Contract sprayers and larger farms have to treat wet fields, terraces and standing crops that a tractor would crush. They need a battery-powered agricultural spraying drone that flies its rows alone, follows the ground and sees obstacles. One operator drives it to the field on a pickup, sets it up, refills it many times a day and packs it away.

We make farm-machinery components on our own lines and tooling, and sell through dealers. A dealer must be able to change any damaged corner with ordinary hand tools. The drone sells at a middle price to people who earn with it: cost matters, though not at the expense of a day's work lost.

It lives with spray chemicals, sun, rain, dust and daily hosing down. The operator must see how much liquid is left, by weight, and must be able to change the drop size in flight.

| Target or limit | Value |
|---|---|
| Yearly volume | 20,000 |
| Payload | 20 litres, 20 kg |
| Mass with battery, tank empty | 33.1 kg at most |
| Total peak thrust | 1,000 N |
| Space in flight, over the rotor tips | 3 × 3 m |
| Packed | 1.2 × 1.2 m, 0.9 m high |
| Packing, battery change, tank removal | no tools; 100 N of hand force at most |
| Spray rate | up to 20 l/min |
| Full tank stays in place | 4 g upward, 1 g in any level direction |
| Landing, full tank, level | 3 g |
| Battery (our field pack, given) | 52.2 V, 15.5 Ah, 6.6 kg; 210 × 144 × 205 mm, with side rails, ears, and a blade receptacle under a head that overhangs the back by 50 mm |

**Design reasoning**

**1. What has to be lifted**

The limits give 33.1 + 20 = 53.1 kg, or 130 N per rotor if there are four. My piece-by-piece estimate is heavier: 37.7 kg plus 1.5 kg of wires and hoses. I therefore also check everything at 59.2 kg, or 145 N per rotor. Peak thrust is 250 N per rotor, 1.72 times that weight.

**2. Four rotors, not six**

Four 1,270 mm rotors stand 1,405 mm apart across and 1,315 mm along. That makes 2,675 × 2,585 mm over the tips. Six rotors of the same total disc area would be 1,037 mm each. With the same 45 mm tip gap, their ring needs 3.1 m even when turned to its best angle, so it misses the 3 m square. Larger rotors would save power, but they lengthen every arm.

**3. Motors that drive directly**

With a figure of merit of 0.7, 145 N takes 145 × 6.84 m/s / 0.7 = 1.42 kW. At about 1,600 rpm that is 8.5 N m. A 28 mm stator, rated 8 N m, would suit only the target weight (7.6 N m). Four of them would save 0.7 kg, but hover would still take 8.4 N m, 5% over their rating. The stator is therefore 32 mm tall, which gives 8 × 32 / 28 = 9.1 N m. Magnets, hub and shaft are matched to it, as the bell leaves only 3 mm above the windings. The 7% in hand rests on a guessed figure of merit, so hover torque must be measured before the length is fixed. Peak thrust needs 3.2 kW at 2,100 rpm, or 14.6 N m against 21. A reducer would add wear and mass for torque that a 100 × 32 mm stator gives.

Lift passes from the shaft's circlip into the lower 6002 bearing. The upper one slides under a wave spring.

**4. Arms that fold past each other**

The arms on one side cross when folded. With upright pivots their tubes would pass about 80 mm apart, but the front blades stow 109 mm above their tube and would strike the rear one. So the front pivots lean 10.5° and the rear ones 10°. Front arms dip and rear arms rise, and the tubes cross about 180 mm apart.

The tubes are carbon, 45 × 41 mm. At peak thrust the front one sees 250 N × 593 mm = 148 N m at its sleeve, or 53 MPa. Aluminium of the same section would add 0.8 kg over four arms.

**5. A latch that beats the leaning pivot**

The lean has a price: thrust tries to fold the rear arms. That is 250 N × 0.586 m × sin 10° = 25 N m, plus up to 21 N m of motor torque. A toggle pushes each arm root shut with 1,000 N, 72 mm from the pivot, which gives 72 N m against 46. With 800 N it would be 58 N m, too thin a margin, because bending at the root also loads the closing faces. The preload is still to be tested, and a spanner resets it at the link; the test must show whether 1,000 N covers the bending too. On a rear arm the collar bears 250 × 586 / 53 = 2.8 kN at least 9 mm from the pivot, another 25 N m. That leaves nothing in hand, so the collar must reach nearer the pivot; 100 N at the lever lets the preload rise only to about 1,100 N. I estimate 60 N at the lever for 800 N, so 1,000 N needs up to 60 × 1.25^1.5, or about 85 N. A screwed collar could hold as hard, but it is slow and does not show whether it is tight.

The toggle rests 6.4° past centre. A hook keeps the lever down, and a magnet and sensor report it shut.

At peak thrust the lower bush pulls the pivot bolt with 250 × 694 / 53 = 3.3 kN. The bolt bends to about 580 MPa, so it is solid 420 stainless. It must be hardened, which the model doesn't call for yet, and its fatigue life worked out. An ordinary A2-70 bolt yields at 450 MPa.

**6. A frame built round the tank**

The tank hangs in the middle, so the trim hardly changes as it empties. Two 25.4 × 50.8 mm aluminium box beams pass it, and a die casting at each end carries two arms and the electronics. A single casting would need a very large die for what are mostly straight members. Two front rotors at peak bend each beam at its middle with at most 250 N × 0.74 m = 185 N m, or 34 MPa.

Crush spacers inside the beams let the corner bolts be tightened. The middle bolt of each three has its own nut, so the frame stays together when the legs are off.

**7. A tank that is weighed, yet cannot leave**

The tank rests on three load cells and nothing else. Straps would hold it, but their pull would drift and be weighed as liquid. Instead, a lug under each shoulder hangs in a clevis round a ball lock pin, 2 mm clear. At 4 g upward, 23 kg gives 450 N per side. The pins are rated 16 kN. The HDPE lug is the weak link. With 4 mm walls and a width of 13 mm I estimate 22 MPa at its root against a yield of about 26, and HDPE softens in the sun. The walls are therefore 6 mm and the width is 18 mm, which gives 22 × (4 × 13) / (6 × 18) = 11 MPa, less than half the yield.

**8. Spinning discs for the spray**

Pressure nozzles tie drop size to flow. A toothed 84 mm disc under each motor sets it by speed, and the downwash carries the drops into the crop. Two pumps feed them, each meant to give 10 l/min. Each turns its impeller by magnets through a closed wall, so no shaft seal meets the chemicals.

The disc motors give 0.12 N m continuously. At 15,000 rpm that throws 2.6 l/min per disc. At 5 l/min it allows about 7,800 rpm. The finest drops are therefore limited to about 10 l/min in total.

**9. Wires and hoses**

Each arm tube carries two power wires, data and a 10 mm hose. They pass the hinge through a 36 mm window close to the pivot, so folding draws in only a few centimetres of them. The controller hangs under the arm in a finned, gasketed case in the downwash. All the tank's leads end in one plug.

**10. Legs**

Two hoops of 25.4 × 1.6 mm tube splay 8°. The front feet stand nearer the middle than the rear ones. With the weight midway between the rotors they take about 70% of a 3 g landing, or 59.2 × 9.81 × 3 × 0.7 / 2 = 610 N each. At the inner end of a front foot, 121 mm from the knee, that is 74 N m, or 110 MPa. A crossbar ties the rear legs and carries two radars.

**Making, at 20,000 a year**

- Die-cast A380: end frames, leg sockets, motor mounts, hubs, bells, levers, controller cases. They need draft and even walls; threads and bearing seats are cut afterwards.
- Moulded PA6-GF30: arm roots, blades, tees, tank seats, clips. Covers and guards are ASA.
- Blown HDPE: tank.
- Sawn aluminium: beams, spacers, clevises, crossbar. Hinge brackets are also milled; the hoops are bent.
- Headed and ground 420: pivot bolts.
- Bought: carbon tubes, motor stators and magnets, bearings, pump and disc motors, valves, load cells, radars, cameras, fasteners.

**Assembly and service**

1. Bolt beams and end frames in a squaring jig; add the landing gear.
2. Fit load cells, clevises, battery guides and boards; tie in the harnesses.
3. Build each arm on the bench, without its blades, then hang it on its pivot, plug it in and fit the latch.
4. Fit the upper covers with their radar, cameras and antennas.
5. Lower in the tank; join its plug and two hoses; push in both pins.
6. Close the lower covers, then fit blades and battery.

An arm, a motor or a controller can each be changed alone. The filter drops out behind the drain plug.

**Check against the brief**

| Target | Verdict |
|---|---|
| 20,000 a year, middle price | processes suit the volume; not costed |
| 20 litres, 20 kg | volume met, 29 litres to the brim; weight to be tested, as loaded hover takes 8.5 of the motors' rated 9.1 N m by a guessed figure of merit |
| 33.1 kg | missed: about 39.2 kg |
| 1,000 N thrust | to be tested; motor torque suffices, but 4 × 3.2 kW / 52.2 V = 245 A, before motor and controller losses, exceeds the battery socket's 200 A: confirm its short-time rating or fit a larger one |
| 3 × 3 m | met: 2.68 × 2.59 m |
| Packed size | met: about 1.02 × 0.97 × 0.81 m |
| No tools | met: levers, turn buttons, pins, push-in hoses |
| 100 N by hand | to be tested; I estimate 85 N at a latch lever, but the battery alone weighs 65 N and its contacts add friction; a full tank's 226 N misses, so the buyer must say whether it may be drained first |
| 20 l/min | to be tested; coarser drops only |
| Tank at 4 g and 1 g | to be tested; by estimate the lugs carry less than half their yield at 4 g; the 1 g load on the seats' horns and front frame is still to be calculated |
| 3 g landing | to be tested by dropping |
| Field pack | met: at least 0.5 mm round its rails, socket under the 50 mm overhang |
| Corner changed with hand tools | hex keys, spanners, a screwdriver and cutters for the cable ties undo it; how a dealer sets the latch preload must be worked out |
| Flying alone, liquid by weight, drop size in flight | not shown: sensors, load cells and disc motors are wired, but software and display are missing |
| Chemicals, sun, rain, dust and washing | to be tested; nose and tail bays drain but are not sealed, so their boards need a lacquer, not yet specified |

The extra mass costs flight time. The pack's 809 Wh, over about 6.5 kW, lasts at most 7.5 minutes of fully loaded hover. I see no cheap way to take out 6.1 kg. Will the buyer accept 39.2 kg, or should lighter, dearer parts be priced?

Folding order also matters. With both front arms folded and both rear ones spread, the aircraft tips back. It must be folded one side at a time, front arm first. Nobody should have to remember this: the latch levers are to be numbered 1 to 4 in that order from the right front, laser-marked through their paint, and the arms are opened in reverse. The marks aren't drawn yet and can't stop a mistake; a lock or prop that does must be designed before release. Rear feet long enough to forgive a mistake would stand in the way of the front atomizers, which swing past less than 40 mm behind the rear legs. On each side the front arm also goes first because a folded rear arm blocks its way.

Open points:

- Release waits for the longer collar, the lock or prop against wrong folding, and the tests of hover torque and latch preload.
- The buyer's answer on mass is due before tooling is ordered; the model below has no lighter parts yet.

design.py (build123d, millimetres) builds the pieces and their assembly, and ends with product, the parts list, where each made piece names the folder of its shop programs. Its other words: bodies: what moves as one, the first standing still; joins: how the copies of a body hold; joints: a tree, each at 0 in the pose drawn; stops: copies that meet at the end of a range; loops: pins that close a linkage; order: each copy with the way it comes from, and how far; show: about six seconds of the product at work; bends: pressed aside as the other moves; limbs: a latch, tab or flap that bends as part of its piece; carries: the load of its use; yearly: how many are made in a year; spec: the ratings, loads, sizes and flows of such a product; drives: what moves each axis; tools: tool points with their payload; balances: it walks, flies, swims or balances; harnesses: wires and cables with their ends, holds and runs, cut to length. Part 1 of 5:

FILE: design.py
"""Folding four-rotor crop sprayer, 20 litres. The nose points to +y, the right side is +x."""
import math
from collections import defaultdict, namedtuple
from functools import cache

from build123d import *


DRAFT = 1.0
CORE_DRAFT = 2.0
LEAST_DRAFT = 0.6
SKIN = 2.5  # wall of covers, guards and tank
CLEAR = {3: 3.4, 4: 4.5, 5: 5.5, 6: 6.6, 8: 8.2}
PITCH = {3: 0.5, 4: 0.7, 5: 0.8, 6: 1.0, 8: 1.25, 12: 1.0, 13.16: 1.337, 14: 1.0, 36: 1.5}
PILOT = 2.4  # for thread-forming screws of 2.9

# Arms: the pad on the frame's corner, sweep from the x axis, pad to rotor, lean of the fold axis, fold angle
End = namedtuple("End", "way pad sweep reach lean fold")
FRONT = End(1, (153, 180, 497), 41, 728, 10.5, 127)
REAR = End(-1, (160, -357, 577), 29, 620, -10, 115)
ARMS = {"front right": (FRONT, 1), "rear right": (REAR, 1), "rear left": (REAR, -1), "front left": (FRONT, -1)}
ARM_RISE = DRAFT
TUBE_D, TUBE_BORE, TUBE_PAST = 45, 41, 30
TUBE_TIE = (-280, 6)  # two holes for a cable tie
PIP_D = 5  # keys the motor mount to the tube

# Side beams; places along a beam count forward from its middle
BEAM_AT, BEAM_SLOPE, BEAM_LENGTH = (163.5, -87, 526), 9, 450
BEAM_W, BEAM_H, BEAM_WALL, BEAM_R = 25.4, 50.8, 3.175, 1
SOCKET_ALONG, BEAM_BOLTS = 177, (-35, 35)
FRAME_BOLTS, SPACER_EYE, SPACER_WEB, SPACER_PLAY = (*BEAM_BOLTS, 0), (12, 7), 1.6, 0.25  # crush spacers inside the beams
SEAT_ALONG, TEE_AT = 8, (-52, -4)

# End frames, about the middle between their pads, +y away from the tank
Frame = namedtuple("Frame", "wall_y bay_x bay_y step_y leg_y board_posts cover_tabs")
BLADE_SOCKET_Y = -33
SOCKET_POSTS = [(x, BLADE_SOCKET_Y) for x in (-56, 56)]  # carry the battery socket
FRONT_FRAME = Frame(33, 149, -62, -42, -138, [(x, y) for x in (-89, -11, 11, 89) for y in (14, 126)], [(-76, -22), (76, -22)])
REAR_FRAME = Frame(38, 120, -58, -51, -167, [(x, y) for x in (-82, 82) for y in (-38, 22, 124)] + [(0, 124), *SOCKET_POSTS], [(-108, -30), (108, -30)])
FRAME_HALF, FRAME_H, FRAME_WALL, PAD_WALL, DECK = 182.5, 90, 4, 5, 3.5
FRAME_STEP_X, STEP_T, PAD_RIB, WEB_HALF, WEB_H, LIP_H = 149, 6, (20, 8.4), 92, 45, 11
POST_D, POST_H, OUTRIGGER_H = 8, 6, 26  # board supports
ENTRY_X, ENTRY_Z, ENTRY_D, ENTRY_BORE = 52, -14, 36, 29  # cable entries
BELLY_SCREW_X, BELLY_SCREW_IN = 100, 4.5

# Arm hinge, x along the arm from the pad, z along the pivot
PIVOT, LEVER_PIVOT, ROOT_PIN = (34, -30), (36, 38), (62, 40)  # shut, the toggle lies 6.4 degrees past centre
PIN_D, PIVOT_HEAD, BUSH_D, BUSH_L, BUSH_FLANGE = 8, (13, 4), 12, 15, (16, 2)
PIVOT_STUD, PIVOT_WASHER, FORK_PLAY, FORK_MILLED = 11, (12, 6.4, 1.6), 0.4, 14
BRACKET_H, BRACKET_GAP, BRACKET_BASE, BRACKET_REACH, BRACKET_FILLET = 70, 58, 6, 48, 3
BRACKET_Y, BRACKET_CORNERS = (-44, 47), (14, 11)
BRACKET_SCREWS = [(y, z) for y in (-29, 29) for z in (-19, 19)]
WINDOW_D, WINDOW_Y = 36, -2
COLLAR_T, SLEEVE_D, SLEEVE_END, ROOT_BORE, BARREL_D, ROOT_WALL = 4.2, 53, 135, 41, 21.4, 4.2
ROOT_MOUTH_Y, GUSSETS, STRUT_END, TUBE_SEAT = -19.8, (-15.5, -8.5, 0, 13), 78, 45.24  # the seat is drilled 1 25/32 inch: 0.12 of glue
COLLAR = [(28, 0), (27.4, 35), (-19, 35), (-22.8, 28), (-23.2, 0), (-22.8, -28), (-19, -35), (27.4, -35)]
LUG_R, LUG_GAP, LUG_H, LEVER_STOP_X = 8.5, 8, 17, 118
LEVER_ARM, LEVER_SHUT, LEVER_RIM, LEVER_BACK, LEVER_WALL = 96, -2, 7.5, 15, 2.8
LEVER_FORM = [(-9, 28.7), (10, 28.7), (62, 12.6), (106, 12.6), (128, 10)]
LINK_AF, LINK_STUD, LEVER_PIN_L, PIN_SEAT = 6.35, 14, 25, 3  # hexagon of 6 in the shop's stock size
KEEPER, HOOK_BITE, HOOK_PLAY, HOOK_T, HOOK_W, HOOK_SCREW, HOOK_SWING = (104.3, -8.5), 1.3, 0.3, 1.8, 14, 113, 8  # safety catch, from the lever's pivot
MAGNET_AT, LATCH_MAGNET, SENSOR_ROLL, SENSOR_SIZE, SENSOR_LEAD = (70, 8), (4, 2), 18, (8, 4.5), 6.5
RIVET_X, RIVET_D = 122, 4
CLIP_ALONG, CLIP_W, CLIP_FOOT, CLIP_SCREWS, CRADLE_R, CLIP_JAW = (80, -65), 20, (4, 48, 44), [(0, -16), (0, 16)], 25, 14
DETENT_D, DETENT_L, DETENT_AT = 12, 18, (5, CRADLE_R + 2)  # the rubber roll that keeps a folded arm in its clip

# Motor mount and guard, about the crossing of tube and rotor axes, x outward
MOUNT_L, MOUNT_W, MOUNT_SHELL, MOUNT_GAP, MOUNT_FLANGE, MOUNT_H = 56, 76, 3.5, 1.0, 5, 30
MOUNT_SCREWS = [(x, y) for x in (-20, 20) for y in (-31, 31)]
CLAMP_SCREWS, CLAMP_LUG = [(x, y) for x in (-7.5, 7.5) for y in (-28, 28)], (10, 66, 15)  # 1.2 N m each
PILOTS, PILOT_PIP = [(0, -34), (0, 34)], (4, 2.5)  # centre the motor and take its torque
ELBOW_X, ELBOW_TAB = 48, (-23, -28)
GUARD_TOP, GUARD_FLOOR, GUARD_BACK, GUARD_R, GUARD_MOUTH = 36, -47.5, -83, 8, 102
GUARD_RIM = [(77, 0, 0), (62, 42, 45), (0, 70, 90), (-60, 52, 130), (GUARD_BACK, 0, 180)]
GUARD_SCREWS = [(0, -56), (0, 56)]

# Rotor motor, z from the mount's top
STATOR_D, STATOR_BORE, STATOR_Z, STATOR_H, STATOR_SLOTS, END_TURNS = 100, 70, 16, 32, 36, 4
YOKE_D, YOKE_BORE, YOKE_Z, POLES, AIR_GAP = 112, 107, 10, 42, 0.5
BEARING_BORE, BEARING_D, BEARING_W, BEARING_SPLIT, BALL_D, BEARING_Z = 15, 32, 9, 20.4, 4.76, (3, 43)  # 6002-2RS
BEARING_SEAT, SHAFT_D, BELL_BORE = BEARING_D - 0.02, BEARING_BORE - 0.01, BEARING_BORE - 0.05  # N7; g5 slides in the inner rings and is pressed in the bell
HUB_BASE_D, HUB_BASE_T, HUB_H, HUB_TUBE_D, HUB_RING_BORE, HUB_THROAT, HUB_RIBS = 86, 4, 52, 40, 63, 28, 6
LEAD_ANGLE, LEAD_R, LEAD_PITCH, HUB_THREAD = 147, 44, 5.5, 12.6
BELL_D, BELL_Z, BELL_T, BELL_SPIGOT, BELL_TOP, BELL_VANES = 128, 55, 3, 5, 66, 24
SHAFT_HEAD, CIRCLIP_GROOVE, SHAFT_END, STOCK = (19, 1.4), (14.3, 1.1), -1, 0.5  # groove to DIN 471
FAN_COVER_T, CLAMP_T, CLAMP_EYE_D, WASHER_T = 1.52, 3.42, 34, 1
WAVE_GAP, WAVE_BITE = 0.7, 0.1  # the room of a wave spring, and how far it is drawn into each face that it presses

# Blades: radius, leading edge, trailing edge, thickness, pitch angle, rise
ROTOR_D, BLADE_PIVOT, EYE_D, EYE_H, SLEEVE_OD, ROTOR_TURN = 1270, 36, 36, 14, 12, 43
BLADE_ROWS = [(43, 14, 14, 12, 0, 0), (56, 15, 15, 12, 0, 0), (70, 17, 17, 12, 1, 0.2), (100, 24, 28, 10, 9, 1), (140, 35, 52, 6.8, 18, 2), (190, 38, 64, 5.8, 18, 3),
              (260, 35, 61, 5.5, 16, 5), (340, 30, 53, 5, 13, 8), (420, 25, 45, 4.2, 11, 12), (500, 19, 38, 3.5, 10, 16),
              (570, 13, 32, 2.8, 9, 20), (612, 5, 29, 2.3, 8, 23), (ROTOR_D / 2, -8, 27, 1.8, 8, 24)]
BLADE_SKIN, BLADE_FLUTES = 3.6, [(-11.6, 14.5, 108), (-5.5, 16.5, 120), (1, 16.5, 130), (7.5, 15.5, 134), (13, 13.5, 124), (19.5, 56, 106)]
BLADE_CAMBER, BLADE_EDGE, BLADE_SWING, BLADE_STOW, STOW_OUT = 0.04, 0.9, 141, 87, 15

# Speed controller under the arm
ESC_X, ESC_SIZE, ESC_SEAM, ESC_TOP, ESC_DEPTH, ESC_FIN, ESC_FINS = -150, (128, 88), -42, -13, 14, 7, 11
ESC_FLANGE, ESC_GASKET, ESC_GAP, STOP_D = (1.5, 2.5), 2.4, 1.6, 6  # four stops leave the gasket two thirds of its thickness
ESC_SCREWS = [(x, y) for x in (-58, 58) for y in (-38, 38)]
ESC_BOARD, ESC_BOARD_SCREWS = (106, 80), [(x, y) for x in (-48, 48) for y in (-35, 35)]
TRAY_SCREWS, HEAT_PAD, WIRE_NOTCH = (-2, 40), (86, 76, 1), 40
TERMINALS, TERMINAL = {"VBAT": (-18, 6), "GND": (-18, -6), "U": (8, 30), "V": (8, 10), "W": (8, -10)}, (9, 10)
LUG_SHEET, LIGHT_X, LIGHT = 0.8, -57, (5, 44)

# Slit rubber inserts seal the wires into the controller: place with z inward, diameter, holes as (x, y, wire)
Gland = namedtuple("Gland", "place d holes")
GLAND_T, GLAND_SQUEEZE, ROOF_COLLAR = 6, 0.5, 22
ROOF_GLAND = Gland(Pos(-47, 0, -18) * Rot(X=180), 18, [(2.5, -3.3, 5.3), (2.5, 3.3, 5.3), (-3.6, -2.7, 4.4), (-3.6, 2.9, 3.5)])
PHASE_GLAND = Gland(Pos(ESC_SIZE[0] / 2 - 0.5, 10, -31.5) * Rot(Y=-90), 16, [(1.8, 3.2, 5.3), (-3.7, 0, 5.3), (1.8, -3.2, 5.3)])
SPRAY_GLAND = Gland(Pos(ESC_SIZE[0] / 2 - 0.5, -10, -31.5) * Rot(Y=-90), 16, [(0, 2.8, 5.2), (0, -3.6, 3.5)])

# Atomizer, z up, from the guard's underside
STALK_X, STALK_D, STALK_L, STALK_FLANGE, STALK_SOCKET = -14, 31.4, 95, (36, 48, 4), 20
STALK_SCREWS = [(x, y) for x in (-11, 11) for y in (-19, 19)]
HOOD_D, HOOD_RIM, CUP_D, CUP_FLOOR, CUP_SPIGOT, SEAL_GAP = 60, -152, 55, -252, 4, 1.55
HOOD_SCREWS, HOOD_FLAT, HOOD_BOLT_HOLE = [(0, -34), (0, 34)], 17.2, 3.2
VALVE_X, VALVE_SCREWS, VALVE_H, SHELF_T = 42, [(2, -9.5), (2, 9.5)], 44, 3.5
SPIN_MOTOR, SPIN_SCREWS = (36, 60), [(0, -12.5), (0, 12.5)]
CUP_WALL, CUP_WEEP, CUP_WEEPS = 2, (3.2, 8, 1.5), [(-17, 0), (17, 0)]  # two slots drain the cup past the motor's edge
DISC_D, DISC_Z, DISC_T, DISC_HUB, DISC_VANE, DISC_MOUTH, DISC_TEETH, DISC_VANES = 84, -276, 2, 16, 4, 58, 48, 16
DISC_WASHER, DISC_NIP = (10, 5.3, 1), 0.1  # the washer stops on the shaft once it has nipped the hub
FEED_D, FEED_WALL, FEED_R, FEED_ANGLE, FEED_IN, FEED_END, FEED_FORK = 9.525, 0.9, 40, 35, 18, (20, -265), 6.2

# Landing gear: corners of the hoop as (y, z), in a plane that leans outward
LEG_D, LEG_WALL, LEG_R, LEG_SPLAY = 25.4, 1.6, 51, 8
LEG_CORNERS = [(-385, 135), (-325, LEG_D / 2), (-230, LEG_D / 2), (-165, 62), (5, 62), (70, LEG_D / 2), (165, LEG_D / 2), (208, 135)]
SOCKET_FLANGE, SOCKET_D, SOCKET_L, SOCKET_SEAT, SOCKET_BOLT = (25, 90, 7), 33, 68, 18, 54
BAR_D, BAR_WALL, BAR_Z, TEE_L, TEE_BRANCH, TEE_WALL, TEE_SEAT, TEE_BOLTS = 19.05, 1.6, 240, 56, 48, 3.5, 17, (18, 36)
TEE_GAP = 0.4
RADAR_PLATE_T, SADDLE_T, RADAR_FLANGE_X, RADAR_BOLTS, RADAR_BOX = 3.42, 3, -90, (-72, 72), (120, 32, 76)
RADAR_SCREWS = [(x, z) for x in (-45, 45) for z in (-22, 22)]
WORK_LAMP_Z, SOCKET_FLAT = 288, 15.8
DRUM_AT, DRUM_D, DRUM_L, DRUM_BASE, DRUM_PCD = (49, -88), 100, 142, (58, 32), 78

# Facets of the sculpted bodies: a point (x, y, z), the bearing of the face from +x, and its rise
TANK_Y, TANK_R, SHOULDER_Z, TANK_FOOT, TANK_BACK, WAIST, TRUNK_CORNER = -40, 18, 590, 285, -80, 132, -52
TANK_HEAD = [(200, 0, 650, 0, 0), (0, 200, 650, 90, 0), (0, -104, 650, -90, 0), (200, 135, 650, 40, 0), (200, -70, 650, -45, 0), (0, 0, 720, 0, 90),
             (0, 0, SHOULDER_Z, 0, -90), (200, 0, 696, 0, 52), (0, 200, 645, 90, 48), (0, -104, 698, -90, 45)]
TANK_TRUNK = [(WAIST, 0, 500, 0, 0), (0, 154, 500, 90, 0), (0, TANK_BACK, 500, -90, 0), (WAIST, 105, 500, 45, 0), (WAIST, TRUNK_CORNER, 500, -45, 0), (0, 0, 660, 0, 90),
              (0, 0, TANK_FOOT, 0, -90), (WAIST, 0, 322, 0, -64), (0, 154, 325, 90, -70), (0, TANK_BACK, 325, -90, -45)]
FILLER_AT, FILLER_LEAN, FILLER_D, FILLER_R, FILLER_MOUTH, CAP_D, CAP_H = (-122, 0, 758), 10, 96, 6, 68, 110, 27
OUTLET_D, OUTLET_Z, PUMP_Z, SUMP_REACH = 56, 262, 240, 38
CAP_GASKET, CAP_LIFT = (FILLER_D - 10, FILLER_MOUTH + 8, 4.8), 3.2  # free size
CAP_VENT = 4  # lets in air as fast as both pumps draw
FLUTE_X, FLUTE_Z, FLUTE_R, FLUTE_DEEP = 88, (345, 480), 6, 2
RIB_AT, RIB_T, RIB_H, LUG_T, LUG_PLAY, LUG_HALF = 11, 2.6, 2, 3.5, 0.3, {FILLER_D: 21, OUTLET_D: 12}  # bayonets of cap and sump
SUMP_SEAT, SUMP_TOP, SUMP_FOOT = OUTLET_Z - PUMP_Z, TANK_FOOT - PUMP_Z - 5, -21
NECK_SEAL, NECK_PILOT, LOCK_ANGLE, LOCK_PAD = (45, 3.5), 1.5, 35.5, 36.3  # the sump seals in the neck's calibrated bore; a screw locks its bayonet
PLUG_D, PLUG_L, PLUG_SEAL, PIPE_THREAD, FITTING_L = 36, 8, (37, 2), 13.16, 23  # drain plug M36 x 1.5 and outlets G1/4
OUTLET_FILTER, BASKET, STRAINER_H = (28, 36), (62, 70), 14  # 50 mesh, 0.3 mm, against 0.8 mm in the pumps
METER_Z, METER_SIZE, METER_SCREWS, LEVEL_DROP, PLATE_POST = 425, (70, 60, 32), [(-27, 36), (27, 36)], 66, 9
HOSE_BORE, METER_PORT, HOSE_TEE = 7.5, 12, (-15, 9, 26, 26)  # the tee's axis as y and z from its ear, then its run and branch
HOSE_GRIP = 20  # a 12 x 8 hose goes this far into a push-in collet
CELL_SIZE, CELL_H, CELL_SCREWS, FRONT_CELL_Y = (24, 64, 14), 22, (-25, 25), 131  # load cells
TANK_PLAY, HORN = 1.5, 19

# Tank hold-downs: on each beam a pin in a clevis passes through a lug under the tank's shoulder, clear of it all round, so that the cells alone carry the tank
CLEVIS_ALONG, CLEVIS_IN, CLEVIS_SIZE, CLEVIS_WALL, CLEVIS_PIN_Z, CLEVIS_RIVETS = 82.5, 2.5, (29.4, 40, 39), 3, 30, [(0, -10), (0, 10)]
TANK_PIN, TANK_PIN_BALL, TANK_PIN_HOLE = (6, 30, 7), (2.2, 7), 6.1  # diameter, grip and tip; a ball, and the width over both
BLIND_RIVET, BLIND_RIVET_HOLE = (4.8, 10.1, 7), 4.9  # body, head and set end
TANK_LUG_FOOT, TANK_LUG_WALL, TANK_LUG_W, TANK_LUG_KEEL, TANK_LUG_EYE, TANK_LUG_DRAFT = (40, 80), 6, 18, 9, 18, 3
LIFT_PLAY = 2  # the tank rises this far before its lugs meet the pins

COVER_R, SEAM_SCREW_UP = 10, 8
WEEP_HOLES = (-60, 60)  # drain both bellies at their lowest
NOSE_RIM = [(118, 38, -17), (144, 120, 2), (142, 168, 48), (0, 205, 90)]
NOSE_TOP = [(0, -14, 45, -90, 4), (0, 0, 103, 0, 90), (0, 203, 48, 90, 55), (141, 120, 52, 2, 42), (140, 166, 42, 48, 46)]
NOSE_BELLY = [(0, 0, -107, 0, -90), (0, 205, -56, 90, -28), (144, 120, -56, 2, -36), (142, 168, -56, 48, -33)]
TAIL_RIM = [(134, 80, 0), (134, 151, 45), (0, 163, 90)]
TAIL_TOP = [(0, -8, 45, -90, 4), (0, 0, 90, 0, 90), (0, 160, 73, 90, 72), (133, 80, 72, 0, 48)]
TAIL_BELLY = [(0, 0, -105, 0, -90), (0, 163, -56, 90, -24), (0, 152, -78, 90, -68), (136, 80, -53, 0, -42)]
APRON = (190, 62, 18)  # covers the power board under the battery's head
RADAR_Y, RADAR_D, RADAR_H, RADAR_PCD = 55, 102, 144, 70
RTK_AT, RTK_SIZE, LAMP_D, LENS_X, LENS_D, VISION_SCREW_X = (84, 28), (44, 26), 26, 60, 16, 38
GIMBAL_Y, GIMBAL_DROP, GIMBAL_SCREWS = 150, 46, (-18, 18)
RADIO_Y, RADIO_SCREWS, AERIAL_AT, AERIAL_L = 66, (-36, 36), (84, 125), 70

# Pump, z outward from the sump's middle
PUMP_D, PUMP_BORE, VOLUTE_Z, VOLUTE_TOP, PUMP_PCD, PUMP_CLOCK = 54, 46, 44, 64, 60, 15
SPOUT_Y, SPOUT_Z, SPOUT_L, SPOUT_D, SPIGOT_D = 17, 54, 36, 19, 20
CAN_D, CAN_WALL, CAN_END, CAN_FLANGE, SPINDLE = 28, 1.5, 92, 2.5, (4, 50)
SPINDLE_Z, SPINDLE_SEAT, THRUST_WASHER, END_FLOAT = CAN_END - 1.8 - SPINDLE[1], SPINDLE[0] + 0.1, (8, 4.1, 1), 0.3
LANTERN_END, PUMP_MOTOR, PUMP_MOTOR_SCREWS = 108, (48, 23), [(-12.5, 0), (12.5, 0)]
IMPELLER_D, IMPELLER_Z, MAGNET_Z, MAGNET_L, INNER_MAGNET, OUTER_MAGNET = 40, 55, 70, 14, (10, 23), (30, 37)
IMPELLER_BORE = SPINDLE[0] + 0.2
DRIVE_CUP = (41, 94, 97, 104)  # diameter, floor, back, end of hub

# Battery and boards
BATTERY_Y, BATTERY_SIZE, BATTERY_Z, RAIL = -220, (210, 144, 205), 472, (30, 8)
GUIDE_H, GUIDE_FLANGE, GUIDE_SCREWS = 90, 4, [(29, -16), (29, 16)]
EAR, CATCH_X, CATCH_SIZE, CATCH_SHOULDER = (19, 44, 12), 27, (16, 10, 14, 3.5), (5, 6)  # the battery's ears, and the turn buttons over them
CATCH_Z = GUIDE_FLANGE + EAR[2] + 0.3
BLADE_SOCKET, SOCKET_FOOT, SOCKET_GASKET = (92, 22, 16), (122, 32, 4.3), (102, 32, 4)
GUIDE_PINS, GUIDE_PIN, DATA_BLADES = [(-40.5, 0), (40.5, 0)], (5, 24), [(0, -4), (0, 4)]
IMU_AT, IMU_SIZE = (22, -21), (25, 25, 14)
POWER_BOARD, POWER_BOARD_Y = (176, 178, 2.4), 42
NOSE_BOARD, NOSE_BOARD_AT = (90, 124, 1.6), (50, 70)
BOARD_T, BLADES = 1.6, (-32, -24, -16, -8, 8, 16, 24, 32)
POLE_X, TAIL_PITCH, TAIL_D = 20, 2.8, 1.6  # the battery socket's two fields of solder tails
SOLDER_TAILS = [(x + i * TAIL_PITCH, BLADE_SOCKET_Y - POWER_BOARD_Y + j * TAIL_PITCH) for x in (POLE_X, -POLE_X) for i in sorted(range(-4, 5), key=abs) for j in (0, -1, 1, -2, 2)]
DATA_TAILS = [(x, BLADE_SOCKET_Y - POWER_BOARD_Y + y) for x, y in DATA_BLADES]


def sin(angle):
    return math.sin(math.radians(angle))


def cos(angle):
    return math.cos(math.radians(angle))


def tan(angle):
    return math.tan(math.radians(angle))


def polar(r, count, start=0):
    return [(r * cos(start + 360 * k / count), r * sin(start + 360 * k / count)) for k in range(count)]


def point(place, *xyz):
    return (place * Pos(*xyz)).position


def heading(place, *xyz):
    return (point(place, *xyz) - place.position).normalized()


def frame_place(end):
    return Pos(0, *end.pad[1:]) * Rot(Z=90 - 90 * end.way)


def arm_place(end, side):
    """On the pad: x along the open arm, z up."""
    x, y, z = end.pad
    return Pos(side * x, y, z) * Rot(Z=90 - side * (90 - end.way * end.sweep)) * Rot(Y=-ARM_RISE)


def hinge_place(end, side):
    """On the pad: z along the pivot; the arm folds toward -y. Front arms dip as they fold and rear arms rise."""
    return arm_place(end, side) * Rot(X=end.lean if side == end.way else 180 - end.lean)


def folded_place(end, side):
    return hinge_place(end, side) * Pos(*PIVOT) * Rot(Z=-end.fold) * Pos(*PIVOT).inverse()


def tip_place(end, side):
    return arm_place(end, side) * Pos(end.reach, 0, 0)


def beam_place(side):
    return Pos(side * BEAM_AT[0], *BEAM_AT[1:]) * Rot(X=-BEAM_SLOPE)


def facet_plane(x, y, z, bearing, rise):
    return Plane((x, y, z), x_dir=(-sin(bearing), cos(bearing), 0), z_dir=(cos(bearing) * cos(rise), sin(bearing) * cos(rise), sin(rise)))


def entry_place(frame, side):
    """On the outside of an end frame's wall, z outward."""
    return facet_plane(side * ENTRY_X, frame.wall_y - (ENTRY_Z + FRAME_H / 2) * tan(DRAFT), ENTRY_Z, 90, DRAFT).location


def clip_place(end, side):
    """On the beam's outer face: x outward, z along the folded arm as seen from the side, y toward it."""
    seat = point(beam_place(side), side * BEAM_W / 2, CLIP_ALONG[end is REAR], 0)
    along = heading(folded_place(end, side), 1, 0, 0)
    return Plane(seat, x_dir=(side, 0, 0), z_dir=Vector(0, along.Y, along.Z) * -side).location


def cradle_plane(end):
    """Square to the folded arm, where it crosses the middle of its clip."""
    arm = clip_place(end, 1).inverse() * folded_place(end, 1)
    along = heading(arm, 1, 0, 0)
    return Plane(arm.position - along * (arm.position.Z / along.Z), z_dir=along)


def seat_place(side):
    """Under a rear load cell, level."""
    on_beam = point(beam_place(side), 0, SEAT_ALONG, BEAM_H / 2)
    return Pos(on_beam.X, on_beam.Y, SHOULDER_Z - CELL_H)


def clevis_place(side):
    """On the beam's top, abreast of the full tank's centre of mass."""
    return beam_place(side) * Pos(-side * CLEVIS_IN, CLEVIS_ALONG, BEAM_H / 2)


def hoop_place(side):
    """The hoop's plane: x forward along the beam's underside, y up."""
    return beam_place(side) * Pos(0, 0, -BEAM_H / 2) * Rot(Y=-side * LEG_SPLAY) * Plane.YZ.location


def hoop_corners():
    """The hoop's centre line in its own plane, from the rear socket to the front one."""
    plane = Plane(hoop_place(1))
    on_plane = [Vector((plane.origin - Vector(0, y, z)).dot(plane.z_dir) / plane.z_dir.X, y, z) for y, z in LEG_CORNERS]
    return [Vector(-SOCKET_ALONG, 0), *(Vector(p.X, p.Y) for p in map(plane.to_local_coords, on_plane)), Vector(SOCKET_ALONG, 0)]


def leg_line():
    first, *middle, last = hoop_corners()
    return [first + (middle[0] - first).normalized() * SOCKET_SEAT, *middle, last + (middle[-1] - last).normalized() * SOCKET_SEAT]


def socket_place(end, side):
    """Where a leg's axis meets the beam: z down the leg, x square to the hoop."""
    top, knee = hoop_corners()[::-end.way][:2]
    return hoop_place(side) * Plane(top, x_dir=(0, 0, 1), z_dir=knee - top).location


def leg_place(side, z):
    """On a rear leg's axis at that height: y up the leg, x toward the other leg."""
    socket = socket_place(REAR, side)
    up = heading(socket, 0, 0, -1)
    square = Vector(-side, 0, 0).cross(up)
    return Plane(socket.position + up * ((z - socket.position.Z) / up.Z), x_dir=up.cross(square), z_dir=square).location


def feed_line():
    x, z = FEED_END
    return [Vector(VALVE_X, 0, HOOD_RIM + SHELF_T + FEED_IN), Vector(VALVE_X, 0, z + (VALVE_X - x) / tan(FEED_ANGLE)), Vector(x, 0, z)]


def nose_face(index, side, along, z):
    """On a wall of the nose cover, z outward."""
    x, y, bearing = NOSE_RIM[index]
    return facet_plane(side * x, y, -FRAME_H / 2, 90 - side * (90 - bearing), CORE_DRAFT).location * Pos(side * along, z + FRAME_H / 2)


DRILL_POINT = tan(31)
BAR_AT = Pos(0, leg_place(1, BAR_Z).position.Y, BAR_Z)
ROOT_HALF = (BRACKET_GAP - FORK_PLAY) / 2 - BUSH_FLANGE[1]
BAR_HALF = leg_place(1, BAR_Z).position.X
TEE_ANGLE = math.degrees(math.asin(-heading(leg_place(1, BAR_Z), 0, 1, 0).X))
LEVER_AT = Pos(*LEVER_PIVOT) * Rot(Z=LEVER_SHUT)
SENSOR_AT = Pos(LEVER_PIVOT[0] + MAGNET_AT[0], 0) * Rot(X=SENSOR_ROLL - 90)  # both on the arm's axis, z out through the root's sleeve
RIVET_AT = Pos(RIVET_X, 0) * Rot(X=90)
LINK_LINE = point(LEVER_AT, LEVER_ARM, 0, 0) - Vector(*ROOT_PIN)
LINK_L = round(LINK_LINE.length - PIN_SEAT, 2)
TANK_PIN_AT = point(clevis_place(1), 0, 0, CLEVIS_PIN_Z)
TANK_LUG_DROP = round(SHOULDER_Z - TANK_PIN_AT.Z + TANK_PIN[0] / 2 + LIFT_PLAY, 1)
FILLER = Pos(*FILLER_AT) * Rot(Y=-FILLER_LEAN)
SUMP_LOCK = facet_plane(LOCK_PAD * sin(LOCK_ANGLE), -LOCK_PAD * cos(LOCK_ANGLE), SUMP_SEAT + RIB_AT + 1, LOCK_ANGLE - 90, 0)
ESC_BOARD_TOP = ESC_SEAM - ESC_GAP - ESC_DEPTH + SKIN + HEAT_PAD[2] - 0.2 + BOARD_T
CLAMP_Z = BELL_TOP + FAN_COVER_T
BLADE_Z = CLAMP_Z + CLAMP_T + WASHER_T + EYE_H / 2
LAMPS_AT = [nose_face(2, side, 27, 14) for side in (1, -1)]
VISION_AT = nose_face(3, 1, 0, 20)
NOSE_ROOF, NOSE_FLOOR, TAIL_ROOF = NOSE_TOP[1][2], NOSE_BELLY[0][2], TAIL_TOP[1][2]


# Sketches

def level(z):
    return Plane.XY.offset(z)


def across(x):
    """Sketch plane with y and z as its axes."""
    return Plane.YZ.offset(x)


def outline(corners, plane=Plane.XY):
    """A closed outline; a third number rounds that corner."""
    area = sum(a[0] * b[1] - a[1] * b[0] for a, b in zip(corners, [*corners[1:], corners[0]]))
    with BuildSketch(plane) as sketch:
        Polygon(*[c[:2] for c in (corners if area > 0 else corners[::-1])], align=None)
        for c in corners:
            if len(c) > 2:
                fillet(sketch.vertices().sort_by_distance((*c[:2], 0))[0], c[2])
    return sketch.sketch


def section(corners):
    """Half a section as (radius, z), to revolve about z."""
    return outline(corners, Plane.XZ)


def circles(d, plane=Plane.XY, spots=((0, 0),), bore=0):
    with BuildSketch(plane) as sketch:
        with Locations(*spots):
            Circle(d / 2)
            if bore:
                Circle(bore / 2, mode=Mode.SUBTRACT)
    return sketch.sketch


def panels(w, h, r=0, plane=Plane.XY, spots=((0, 0),)):
    with BuildSketch(plane) as sketch:
        with Locations(*spots):
            RectangleRounded(w, h, r) if r else Rectangle(w, h)
    return sketch.sketch


def spokes(inner, outer, width, count, plane, start=0, skew=0):
    with BuildSketch(plane) as sketch:
        with PolarLocations((inner + outer) / 2, count, start):
            Rectangle(outer - inner, width, rotation=skew)
    return sketch.sketch


def hexagon(flats, plane=Plane.XY):
    return outline(polar(flats / 2 / cos(30), 6), plane)


def toothed(d, depth, teeth, plane):
    return outline([p for pair in zip(polar(d / 2, teeth), polar(d / 2 - depth, teeth, 180 / teeth)) for p in pair], plane)


def drills(holes):
    """The room of holes given as (place with z into the metal, diameter, depth)."""
    return [Solid.make_cylinder(d / 2, depth + 0.5, Plane(place).offset(-0.5)) for place, d, depth in holes]


def faceted(facets, radius, wall=0, about=Plane.YZ):
    """A symmetrical body bounded by flat facets, every crease blended; with a wall, the room inside it."""
    planes = [facet_plane(*facet).offset(-radius) for facet in facets]
    flip = lambda v: v - about.z_dir * (2 * v.dot(about.z_dir))
    planes += [Plane(flip(p.origin), z_dir=flip(p.z_dir)) for p in planes if abs(p.z_dir.dot(about.z_dir)) > 0.001]
    with BuildPart() as core:
        Box(2000, 2000, 2000)
        for plane in planes:
            split(bisect_by=plane, keep=Keep.BOTTOM)
        offset(amount=radius - wall, kind=Kind.ARC)
    return core.part


CUT = Mode.SUBTRACT


# Frame

def beam_holes(side):
    """Each hole of a beam as (place with z into the metal, diameter, depth)."""
    down, here = Rot(X=180), beam_place(side).inverse()
    holes = [(Pos(0, way * SOCKET_ALONG + y, BEAM_H / 2) * down, CLEAR[6], BEAM_H) for way in (1, -1) for y in FRAME_BOLTS]
    holes += [(here * clip_place(end, side) * Pos(0, y, z) * Rot(Y=-90), 3, 2 * BEAM_WALL) for end in (FRONT, REAR) for y, z in CLIP_SCREWS]
    drop = (here * seat_place(side)).position.Z - BEAM_H / 2
    holes += [(here * seat_place(side) * Pos(0, y, 1 - drop / cos(BEAM_SLOPE) - y * tan(BEAM_SLOPE)) * down, 3, 2 * BEAM_WALL) for y in CELL_SCREWS]
    holes += [(here * clevis_place(side) * Pos(*spot) * down, BLIND_RIVET_HOLE, 2 * BEAM_WALL) for spot in CLEVIS_RIVETS]
    return holes + [(Pos(-side * BEAM_W / 2, *TEE_AT) * Rot(Y=90 * side), 3, 2 * BEAM_WALL)]


def make_side_beam(side):
    with BuildPart() as beam:
        extrude(panels(BEAM_W, BEAM_H, BEAM_R, Plane.XZ), BEAM_LENGTH / 2, both=True)
        extrude(panels(BEAM_W - 2 * BEAM_WALL, BEAM_H - 2 * BEAM_WALL, 0, Plane.XZ), BEAM_LENGTH / 2, both=True, mode=CUT)
        add(drills(beam_holes(side)), mode=CUT)
    return beam.part


def spacer_section():
    with BuildSketch() as sketch:
        add(panels(SPACER_WEB, BEAM_BOLTS[1] - BEAM_BOLTS[0]))
        add(panels(BEAM_W - 2 * (BEAM_WALL + SPACER_PLAY), SPACER_WEB, 0, Plane.XY, [(0, y) for y in BEAM_BOLTS]))
        with Locations(*[(0, y) for y in FRAME_BOLTS]):
            Circle(SPACER_EYE[0] / 2)
            Circle(SPACER_EYE[1] / 2, mode=CUT)
    return sketch.sketch


def make_beam_spacer():
    with BuildPart() as spacer:
        extrude(spacer_section(), BEAM_H / 2 - BEAM_WALL - SPACER_PLAY, both=True)
    return spacer.part


def frame_plan(end, frame, wall=0, pad_wall=0):
    """An end frame's outline at its lower edge; with walls, that of its hollow."""
    reach = end.pad[0] * cos(end.sweep) + FRAME_H / 2 * tan(DRAFT) - pad_wall
    x, y = FRAME_HALF - wall, frame.wall_y - wall
    half = [(x, frame.leg_y - 3 * wall), (x, (reach - x * cos(end.sweep)) / sin(end.sweep), 7 - wall), ((reach - y * sin(end.sweep)) / cos(end.sweep), y, 7 - wall)]
    return outline(half + [(-c[0], *c[1:]) for c in half[::-1]], level(-FRAME_H / 2))


def frame_deck_screws(end, frame):
    """Tapped M4 bosses under the deck: cover tabs and battery guides."""
    guides = [(side * (BATTERY_SIZE[0] / 2 + x), end.pad[1] - BATTERY_Y + y) for side in (1, -1) for x, y in GUIDE_SCREWS]
    return frame.cover_tabs + (guides if end is REAR else [])


def frame_holes(end, frame):
    """Each hole of an end frame as (place with z into the metal, diameter, depth)."""
    here, down, top, holes = frame_place(end).inverse(), Rot(X=180), FRAME_H / 2, []
    for side in (1, -1):
        pad = here * hinge_place(end, side)
        holes += [(pad * Pos(0, y, z) * Rot(Y=-90), 6, 12) for y, z in BRACKET_SCREWS]
        holes += [(pad * Pos(0, WINDOW_Y, 0) * Rot(Y=-90), WINDOW_D, 12)]
        holes += [(here * beam_place(side) * Pos(0, end.way * SOCKET_ALONG + y, BEAM_H / 2 + STEP_T) * down, CLEAR[6], STEP_T + 1) for y in FRAME_BOLTS]
        holes += [(entry_place(frame, side) * down, ENTRY_D, FRAME_WALL + 1), (Pos(side * BELLY_SCREW_X, frame.wall_y - BELLY_SCREW_IN, -top), 4, 12)]
    holes += [(Pos(x, y, top + POST_H) * down, 3, 9) for x, y in frame.board_posts]
    holes += [(Pos(x, y, top) * down, 4, 10) for x, y in frame_deck_screws(end, frame)]
    return holes + [(here * Pos(x, FRONT_CELL_Y, SHOULDER_Z - CELL_H) * down, 3, 12) for x in CELL_SCREWS if end is FRONT]


def outrigger(x, root, tip):
    """A rib from the end wall out to a board's post."""
    rib = lambda half, end, drop: outline([(x - half, root), (x + half, root), (x + half, end), (x - half, end)], level(FRAME_H / 2 - drop))
    with BuildPart() as arm:
        loft([rib(3, root + 4.2, 0), rib(4, root + 3.2, FRAME_H)], ruled=True)
        loft([rib(2, tip, 0), rib(1.75, tip - 1, 6), rib(1, root + 8, OUTRIGGER_H)], ruled=True)
    return arm.part


def make_end_frame(end, frame, machined=True):
    here, top = frame_place(end).inverse(), FRAME_H / 2
    beam_top = Plane(here * beam_place(end.way) * Pos(0, 0, BEAM_H / 2))

    def step(grow, floor):
        """What the deck gives way to over both beams."""
        with BuildPart() as well:
            x, y = FRAME_STEP_X - 3 - grow, frame.step_y + grow
            extrude(outline([(x, y, 5 + grow), (x + 80, y), (x + 80, y - 200), (x, y - 200)], level(top + 1)), -FRAME_H, taper=CORE_DRAFT)
            split(bisect_by=beam_top.offset(floor))
            mirror(about=Plane.YZ)
        return well.part

    with BuildPart() as room:
        extrude(frame_plan(end, frame, FRAME_WALL, PAD_WALL), FRAME_H - DECK, taper=DRAFT)
        add(step(FRAME_WALL, 0), mode=CUT)
    with BuildPart() as relief:  # clears the leg sockets
        extrude(panels(60, 200, 0, level(-top - 1), [(x, frame.step_y - 100) for x in (-FRAME_HALF, FRAME_HALF)]), FRAME_H, taper=10)
        split(bisect_by=beam_top.offset(3 - BEAM_H), keep=Keep.BOTTOM)
    with BuildPart() as casting:
        extrude(frame_plan(end, frame), FRAME_H, taper=DRAFT)
        add(step(0, STEP_T), mode=CUT)
        add(room.part, mode=CUT)
        add(relief.part, mode=CUT)
        extrude(panels(2 * frame.bay_x, 300, 8, level(top), [(0, frame.bay_y - 150)]), -FRAME_H, taper=CORE_DRAFT, mode=CUT)
        extrude(panels(2 * WEB_HALF, 5, 0, level(top - DECK), [(0, frame.bay_y + 4)]), -WEB_H, taper=1.5)
        extrude(panels(2 * FRAME_STEP_X - 10, 4.4, 0, level(top - DECK), [(0, frame.bay_y + 4)]), -LIP_H, taper=1.5)  # ties the web to the steps
        for side in (1, -1):  # ribs behind the pads take the bracket screws
            pad = Plane(here * arm_place(end, side) * Pos(0, 0, top - 2))
            extrude(panels(PAD_RIB[1], PAD_RIB[0], 3, pad, [(-PAD_RIB[1] / 2 - 1, y) for y in (-29, 29)]), 12 - FRAME_H, taper=DRAFT)
        extrude(circles(POST_D + 1, level(top), frame.board_posts), POST_H, taper=3)
        extrude(circles(POST_D + 1, level(top), frame.board_posts), -7, taper=3)
        add([outrigger(x, frame.wall_y - 3, y) for x, y in frame.board_posts if y > frame.wall_y])
        extrude(circles(10, level(top - DECK), frame_deck_screws(end, frame)), -5, taper=4)
        extrude(panels(10, 7, 2.5, level(top - DECK), [(x, frame.wall_y - BELLY_SCREW_IN - 1.5) for x in (-BELLY_SCREW_X, BELLY_SCREW_X)]), DECK - FRAME_H, taper=LEAST_DRAFT)
        if end is FRONT:  # posts of the front load cell
            extrude(circles(9, level(top), [(x, FRONT_CELL_Y - end.pad[1]) for x in CELL_SCREWS]), SHOULDER_Z - CELL_H - end.pad[2] - top, taper=DRAFT)
        if machined:
            add(drills(frame_holes(end, frame)), mode=CUT)
    return casting.part


def cradle_centre(end):
    """The middle of a clip's round seat; the folded arm touches the seat's back."""
    cradle = cradle_plane(end)
    return cradle.origin.X - TUBE_D / 2 / abs(cradle.z_dir.Z) + CRADLE_R, cradle.origin.Y


def clip_foot():
    t, h, w = CLIP_FOOT
    with BuildPart() as foot:
        extrude(panels(2 * t, h), w / 2, both=True, taper=LEAST_DRAFT)
    return foot.part


def clip_core():
    """Forms the flat back of the foot and its screw holes."""
    with BuildPart() as core:
        extrude(panels(*CLIP_FOOT[1:], 0, across(0)), -2)
        extrude(circles(CLEAR[3], across(0), CLIP_SCREWS), CLIP_FOOT[0])
        add(clip_foot(), mode=Mode.INTERSECT)
    return core.part


def make_arm_clip(end):
    """A ribbed cradle for the folded arm; its mouth opens along +x."""
    (x, y), r = cradle_centre(end), CRADLE_R
    detent = [(x + DETENT_AT[0], y + DETENT_AT[1])]
    form = [(1, -18), (x + CLIP_JAW - 1, y - r - 7), (x + CLIP_JAW - 1, y + r + 14, 6), (x - r - 8, y + r + 14, r), (1, 17)]
    slot = lambda radius, z, past=0: outline([(x + CLIP_JAW + past, y - radius), (x + CLIP_JAW + past, y + radius), (x - radius, y + radius, radius - 1), (x - radius, y - radius, radius - 1)], level(z))
    with BuildPart() as clip:
        add(clip_foot())
        split(bisect_by=Plane.YZ)
        extrude(outline(form), 1.3, both=True)
        extrude(slot(r + 3.6, 0), CLIP_W / 2, both=True, taper=DRAFT)
        extrude(circles(DETENT_D + 5.4, Plane.XY, detent), DETENT_L / 2, both=True, taper=DRAFT)
        for a, b in (((2, -13), (x - 4, y - r - 1.5)), ((2, 20.5), (x - r - 1.5, y + 2))):  # struts
            line = Vector(*b) - Vector(*a)
            extrude(panels(line.length, 2.6, 0, Plane(Vector(*a) + line / 2, x_dir=line, z_dir=(0, 0, 1))), CLIP_W / 2 - 1, both=True, taper=DRAFT)
        loft([slot(r + 1.1, -CLIP_W / 2 - 1, 9), slot(r, 0, 9), slot(r + 1.1, CLIP_W / 2 + 1, 9)], ruled=True, mode=CUT)
        extrude(circles(DETENT_D - 0.6, Plane.XY, detent), CLIP_W / 2 + 1, both=True, taper=-LEAST_DRAFT, mode=CUT)
        add(clip_core(), mode=CUT)
    return clip.part


def make_tank_seat(side):
    """Levels a rear load cell on the sloping beam; its horn keeps the tank from sliding sideways or back."""
    beam_top = Plane(seat_place(side).inverse() * beam_place(side) * Pos(0, 0, BEAM_H / 2))
    spots, front = [(0, y) for y in CELL_SCREWS], CELL_SIZE[1] / 2 + 5
    x, y = WAIST + TANK_PLAY - BEAM_AT[0], TANK_Y + TRUNK_CORNER - TANK_PLAY * tan(22.5) - seat_place(side).position.Y
    plate = [(x, front, 8), (x, y, 6), (x - HORN, y - HORN, 3), (x - HORN + 8, y - HORN - 8, 3), (BEAM_W / 2 + 2, y - HORN - 8, 5), (BEAM_W / 2 + 2, front, 5)]
    with BuildPart() as seat:
        extrude(panels(BEAM_W + 1, CELL_SIZE[1] + 8, 4, level(-3)), -30, taper=DRAFT)
        extrude(panels(BEAM_W - 4.5, CELL_SIZE[1] + 2.5, 2, level(-33)), 30, taper=DRAFT, mode=CUT)
        extrude(circles(10, level(-3), spots), -30, taper=DRAFT)
        split(bisect_by=beam_top)
        extrude(outline([(side * x, y, r) for x, y, r in plate], level(-3)), 3, taper=10)
        extrude(circles(CLEAR[3] + 0.6, Plane.XY, spots), -33, taper=0.5, mode=CUT)
    return seat.part


def clevis_section():
    """As extruded: the tips of both cheeks lead the tank's lug in."""
    w, length, high = CLEVIS_SIZE
    inner = w / 2 - CLEVIS_WALL
    half = [(w / 2, 0, 0.5), (w / 2, high, 0.5), (w / 2 - 1.2, high, 0.5), (inner, high - 3), (inner, CLEVIS_WALL, 1.5)]
    return half + [(-x, z, *r) for x, z, *r in half[::-1]]


def clevis_holes():
    """The pin's hole through both cheeks and the rivets' holes, as (place with z into the metal, diameter, depth)."""
    w = CLEVIS_SIZE[0]
    return [(Pos(-w / 2, 0, CLEVIS_PIN_Z) * Rot(Y=90), TANK_PIN_HOLE, w)] + [(Pos(*spot), BLIND_RIVET_HOLE, CLEVIS_WALL) for spot in CLEVIS_RIVETS]


def make_tank_clevis():
    """Riveted to the beam; it carries a tank pin on both sides of the lug."""
    with BuildPart() as clevis:
        extrude(outline(clevis_section(), Plane.XZ), CLEVIS_SIZE[1] / 2, both=True)
        add(drills(clevis_holes()), mode=CUT)
    return clevis.part


def make_battery_guide():
    """A channel for the battery's rail, hung from the deck, with a rim that centres its ear; x outward from the battery's side."""
    reach, wide, rim = EAR[0] + 0.2, EAR[1] + 0.4, 5
    with BuildPart() as guide:
        extrude(panels(RAIL[1] + 5, RAIL[0] + 9, 1.5, Plane.XY, [(RAIL[1] / 2 + 3, 0)]), -GUIDE_H, taper=LEAST_DRAFT)
        extrude(panels(36, wide + 8, 1.5, Plane.XY, [(18.5, 0)]), GUIDE_FLANGE, taper=CORE_DRAFT)
        extrude(panels(reach, wide + 6.6, 1.5, level(GUIDE_FLANGE), [(reach / 2 + 3.3, 0)]), rim, taper=CORE_DRAFT)
        extrude(panels(2 * reach + 2 * rim * tan(15), wide + 2 * rim * tan(15), 4, level(GUIDE_FLANGE + rim)), -rim, taper=15, mode=CUT)
        extrude(circles(11, level(GUIDE_FLANGE), [(CATCH_X, 0)]), CATCH_Z - GUIDE_FLANGE, taper=DRAFT)
        extrude(panels(2 * RAIL[1] + 3, RAIL[0] + 3, 0, level(GUIDE_FLANGE)), -GUIDE_H - 10, taper=LEAST_DRAFT, mode=CUT)
        extrude(panels(2 * RAIL[1] + 6, RAIL[0] + 6, 0, level(GUIDE_FLANGE)), -3, taper=30, mode=CUT)
        extrude(circles(CLEAR[4], Plane.XY, GUIDE_SCREWS), GUIDE_FLANGE, mode=CUT)
        extrude(circles(5, level(CATCH_Z), [(CATCH_X, 0)]), -9, mode=CUT)  # for a heat-set insert M4 x 8
        extrude(circles(4.6, level(CATCH_Z - 9), [(CATCH_X, 0)]), 9 - CATCH_Z, taper=DRAFT, mode=CUT)
    return guide.part

def make_battery_catch():
    """A turn button with a finger rib; shut, its nose points to -x."""
    nose, tail, wide, t = CATCH_SIZE
    with BuildPart() as catch:
        extrude(panels(nose + tail, wide, 5, Plane.XY, [((tail - nose) / 2, 0)]), t, taper=CORE_DRAFT)
        extrude(circles(12, level(t)), CATCH_SHOULDER[1] - WAVE_GAP - t, taper=CORE_DRAFT)
        extrude(panels(nose - 6.4, 2.6, 1, level(t), [(-nose / 2 - 2.2, 0)]), 9, taper=CORE_DRAFT)
        extrude(circles(CATCH_SHOULDER[0] + 0.35), CATCH_SHOULDER[1], taper=LEAST_DRAFT, mode=CUT)
    return catch.part


# Arm hinge and latch

def bracket_section():
    """As extruded: stock inside both cheeks, and a lead-in at their tips."""
    out, gap = BRACKET_H / 2, BRACKET_GAP / 2 - STOCK
    half = [(BRACKET_BASE, gap, BRACKET_FILLET), (BRACKET_REACH - 2, gap), (BRACKET_REACH + 1, gap + 1.5), (BRACKET_REACH + 1, out), (0, out, 2)]
    return [(x, -z, *r) for x, z, *r in half[::-1]] + half


def make_hinge_bracket():
    low, high = BRACKET_Y
    with BuildPart() as bracket:
        extrude(outline(bracket_section(), Plane.XZ.offset(-high)), high - low)
        cheek = [(-1, low), (BRACKET_REACH, low, BRACKET_CORNERS[0]), (BRACKET_REACH, high, BRACKET_CORNERS[1]), (-1, high)]
        extrude(outline(cheek), BRACKET_H, both=True, mode=Mode.INTERSECT)
        extrude(circles(PIN_D, Plane.XY, [PIVOT, LEVER_PIVOT]), BRACKET_H, both=True, mode=CUT)
        extrude(circles(CLEAR[6], across(0), BRACKET_SCREWS), BRACKET_BASE, mode=CUT)
        extrude(circles(WINDOW_D, across(0), [(WINDOW_Y, 0)]), BRACKET_BASE, mode=CUT)
        extrude(circles(WINDOW_D + 2, across(BRACKET_BASE), [(WINDOW_Y, 0)]), -1, taper=45, mode=CUT)
        extrude(panels(2 * high + 2, BRACKET_GAP, 0, across(FORK_MILLED)), BRACKET_REACH, mode=CUT)
    return bracket.part


def root_cores():
    """The three hollows of the arm root: tube socket, cable mouth and the gap between the latch lugs."""
    seat, r = BRACKET_REACH + COLLAR_T + STOCK, TUBE_D / 2
    with BuildPart() as socket:
        revolve(outline([(BRACKET_REACH, 0), (BRACKET_REACH, ROOT_BORE / 2), (seat, ROOT_BORE / 2 + 0.1), (seat, r - (SLEEVE_END - seat) * tan(LEAST_DRAFT)), (SLEEVE_END, r), (SLEEVE_END, 0)]), Axis.X)
    with BuildPart() as mouth:
        extrude(panels(47, 2 * (ROOT_HALF - ROOT_WALL) + 1, 2, across(18), [(ROOT_MOUTH_Y + 23, 0)]), BRACKET_REACH - 18, taper=LEAST_DRAFT)
    with BuildPart() as gap:
        extrude(panels(2 * LUG_R + 18, LUG_GAP + 0.8, 0, Plane.XZ.offset(-50), [(ROOT_PIN[0] + 1, 0)]), 50 - SLEEVE_D / 2 - 0.3, taper=DRAFT)
    return socket.part, mouth.part, gap.part


def root_holes():
    """Pivot bore, tube seat, rivet hole and sensor's nest as (place with z into the nylon, diameter, depth)."""
    wall = Pos(0, 0, SLEEVE_D / 2) * Rot(X=180)
    return [(Pos(*PIVOT, -ROOT_HALF), BUSH_D, 2 * ROOT_HALF + 5), (Pos(SLEEVE_END, 0) * Rot(Y=-90), TUBE_SEAT, SLEEVE_END - BRACKET_REACH - COLLAR_T),
            (RIVET_AT * wall, RIVET_D, 7), (SENSOR_AT * wall, SENSOR_SIZE[0] + 0.1, 7)]


def make_arm_root(machined=True):
    half, seat, (x, y), (px, py), (tip, under) = ROOT_HALF, BRACKET_REACH + COLLAR_T, ROOT_PIN, PIVOT, KEEPER
    web, flank, crown = ROOT_MOUTH_Y - ROOT_WALL, py - BARREL_D / 2, BRACKET_GAP / 2 * tan(LEAST_DRAFT)
    with BuildPart() as collar:  # bears on the bracket's cheeks when the arm is open
        extrude(panels(COLLAR_T, BRACKET_H, 0, Plane.XY, [(BRACKET_REACH + COLLAR_T / 2 - crown, 0)]), BRACKET_H / 2, both=True, taper=LEAST_DRAFT)
        extrude(outline(COLLAR, across(0)), SLEEVE_END, mode=Mode.INTERSECT)
    with BuildSketch() as window:
        add(outline([(px + 5, flank + 4.8), (STRUT_END - 3.4, web - 4.6), (STRUT_END - 3.4, web + 1), (seat - 2, web + 0.8), (px + 5, web - 0.5)]))
        add(circles(BARREL_D + 0.2, Plane.XY, [(px - 1, py)]), mode=CUT)
        fillet([corner for corner in window.vertices() if abs(corner.X - seat) > 3], 0.7)
    with BuildPart() as knuckle:  # a web and a strut carry the barrel's pull past the collar into the sleeve
        extrude(outline([(px + 1, flank + 0.4), (STRUT_END, web - 7.5, 3), (STRUT_END, web + 3.8), (px + 1, web + 3.8)]), half, taper=LEAST_DRAFT)
        extrude(window.sketch, half, taper=-LEAST_DRAFT, mode=CUT)
        extrude(section([(seat + 8, half), (STRUT_END, 18), (STRUT_END, half)]), BRACKET_H, both=True, mode=CUT)
        extrude(outline([(px - 3, web + 2), (seat - 1, web + 2), (seat - 1, 22), (px + 2, 16, 6)]), half, taper=LEAST_DRAFT)
        extrude(circles(BARREL_D, Plane.XY, [(px - 1, py)]), half, taper=LEAST_DRAFT)  # thicker on the side that the pin pulls on
        mirror(about=Plane.XY)
    with BuildPart() as root:
        revolve(outline([(seat - 1, 0), (seat - 1, SLEEVE_D / 2), (SLEEVE_END - 2, SLEEVE_D / 2), (SLEEVE_END, SLEEVE_D / 2 - 1.5), (SLEEVE_END, 0)]), Axis.X)
        add([collar.part, knuckle.part])
        extrude(outline([(x - LUG_R, 20), (x + LUG_R + 9, 20), (x + LUG_R - 1, y + LUG_R, 7), (x - LUG_R, y + LUG_R, 7)]), LUG_H / 2, both=True, taper=DRAFT)
        extrude(panels(3.4, 7, 0, Plane(LEVER_AT), [(LEVER_STOP_X - LEVER_PIVOT[0], -LEVER_RIM - 3.4)]), 13, both=True, taper=LEAST_DRAFT)
        keeper = [(tip - 16, under - 1.6), (tip - 5.6, under - 1.2), (tip - 5.6, under), (tip, under), (tip, under + 1.2), (tip - 1.1, under + 3.4), (tip - 9, under + 3.4)]
        extrude(outline(keeper, Plane(LEVER_AT)), HOOK_W / 2 - 1, both=True, taper=LEAST_DRAFT)
        for way in (1, -1):  # gussets from the collar to the sleeve
            for rib in GUSSETS:
                loft([panels(70, 3.8, 0, level(way * 17), [(seat + 33.5, rib)]), panels(20, 3.3, 0, level(way * 34.7), [(seat + 8.5, rib)])])
        for core in root_cores():
            add(core, mode=CUT)
        extrude(circles(PIN_D + 0.2, Plane.XY, [ROOT_PIN]), LUG_H, both=True, mode=CUT)
        for way in (1, -1):
            extrude(circles(BUSH_D - 0.3, level(way * half), [PIVOT]), -way * half, taper=LEAST_DRAFT, mode=CUT)
        if machined:
            add(drills(root_holes()), mode=CUT)
            revolve(outline([(seat - TUBE_SEAT / 2 * DRILL_POINT, 0), (seat, TUBE_SEAT / 2), (seat, 0)]), Axis.X, mode=CUT)
            extrude(circles(TUBE_SEAT + 1.6, across(SLEEVE_END)), -1, taper=45, mode=CUT)
    return root.part


def make_latch_lever(machined=True):
    """A channel, open toward -z; its pins lie along y."""
    def plan(inset, past):
        half = [(LEVER_FORM[0][0] - past, LEVER_FORM[0][1] - inset, 2), *[(x, y - inset, 20) for x, y in LEVER_FORM[1:-1]], (LEVER_FORM[-1][0] + past, LEVER_FORM[-1][1] - inset, 5)]
        return outline(half + [(c[0], -c[1], c[2]) for c in half[::-1]], level(-LEVER_RIM))

    with BuildPart() as lever:
        extrude(plan(0, 0), LEVER_RIM + LEVER_BACK, taper=1.5)
        fillet(lever.faces().sort_by(Axis.Z)[-1].edges(), 1.2)
        extrude(plan(LEVER_WALL, 8), LEVER_RIM + LEVER_BACK - LEVER_WALL, taper=CORE_DRAFT, mode=CUT)
        extrude(section([(LEVER_ARM + 7, -LEVER_RIM - 1), (LEVER_ARM + 18, 7, 6), (LEVER_ARM + 40, 9), (LEVER_ARM + 40, -LEVER_RIM - 1)]), 20, both=True, mode=CUT)  # finger room
        nest = [(MAGNET_AT[0], -MAGNET_AT[1])]
        extrude(circles(7.8, level(LEVER_BACK - LEVER_WALL), nest), LEVER_WALL - LEVER_BACK - LEVER_RIM, taper=DRAFT)
        extrude(circles(LATCH_MAGNET[0] + 0.3, level(-LEVER_RIM), nest), LATCH_MAGNET[1], taper=3, mode=CUT)
        extrude(circles(CLEAR[3], level(LEVER_BACK), [(HOOK_SCREW, 0)]), -LEVER_WALL, taper=-3, mode=CUT)
        if machined:
            extrude(circles(PIN_D + 0.1, Plane.XZ, [(0, 0), (LEVER_ARM, 0)]), BRACKET_GAP, both=True, mode=CUT)
    return lever.part


def make_safety_catch():
    """Snaps under the root's keeper as the lever shuts."""
    roof, inner, barb = LEVER_BACK - LEVER_WALL, KEEPER[0] + HOOK_PLAY, KEEPER[1] - HOOK_PLAY
    outer, nose, end = inner + HOOK_T, KEEPER[0] - HOOK_BITE, LEVER_FORM[-1][0]
    side = [(inner, roof), (inner, barb), (nose, barb), (nose, barb - 0.5), (nose + 1.1, barb - 2.4), (outer + 1, barb - 2.4, 2), (end - 7, -1, 6), (end, -1, 0.8), (end, 1.4, 0.8),
            (end - 7.8, 1.4, 8), (outer, barb, 0.8), (outer, roof - SKIN, 1), (HOOK_SCREW, roof - SKIN), (HOOK_SCREW, roof)]
    with BuildPart() as catch:
        extrude(outline(side), HOOK_W / 2, both=True, taper=LEAST_DRAFT)
        extrude(panels(6.4, 7, 0, Plane.XY, [(HOOK_SCREW, roof - 3.5)]), 3, both=True)
        add(catch_core(), mode=CUT)
    return catch.part


def catch_core():
    with BuildPart() as core:
        extrude(circles(PILOT, Plane.XZ.offset(LEVER_WALL - LEVER_BACK), [(HOOK_SCREW, 0)]), 7)
    return core.part


def make_pivot_bolt():
    """Solid through both cheeks: hexagon head, ground shank, and an M6 stud whose washer seats on the shank's shoulder."""
    with BuildPart() as bolt:
        flats, high = PIVOT_HEAD
        extrude(hexagon(flats), high)
        revolve(section([(0, 0), (7.6, 0), (7.6, high - 0.8), (6.2, high), (0, high)]), mode=Mode.INTERSECT)
        r, tip = PIN_D / 2 - 0.015, -BRACKET_H - PIVOT_STUD
        revolve(section([(0, 0), (r, 0), (r, 0.5 - BRACKET_H), (r - 0.3, -BRACKET_H), (2.68, -BRACKET_H), (2.68, -BRACKET_H - PITCH[6]), (3, -BRACKET_H - PITCH[6]), (3, tip), (0, tip)]))
    return bolt.part


def make_latch_pin(length, tapped):
    """A barrel pin with a cross hole for the link; the plain one has flat seats for link and screw."""
    with BuildPart() as pin:
        extrude(circles(PIN_D - 0.06), length / 2, both=True)
        chamfer(pin.edges().filter_by(GeomType.CIRCLE), 0.4)
        extrude(circles(4 if tapped else 4.2, across(0)), PIN_D, both=True, mode=CUT)
        for way in () if tapped else (1, -1):
            extrude(circles(7.5, across(way * PIN_SEAT)), way * 2, mode=CUT)
    return pin.part
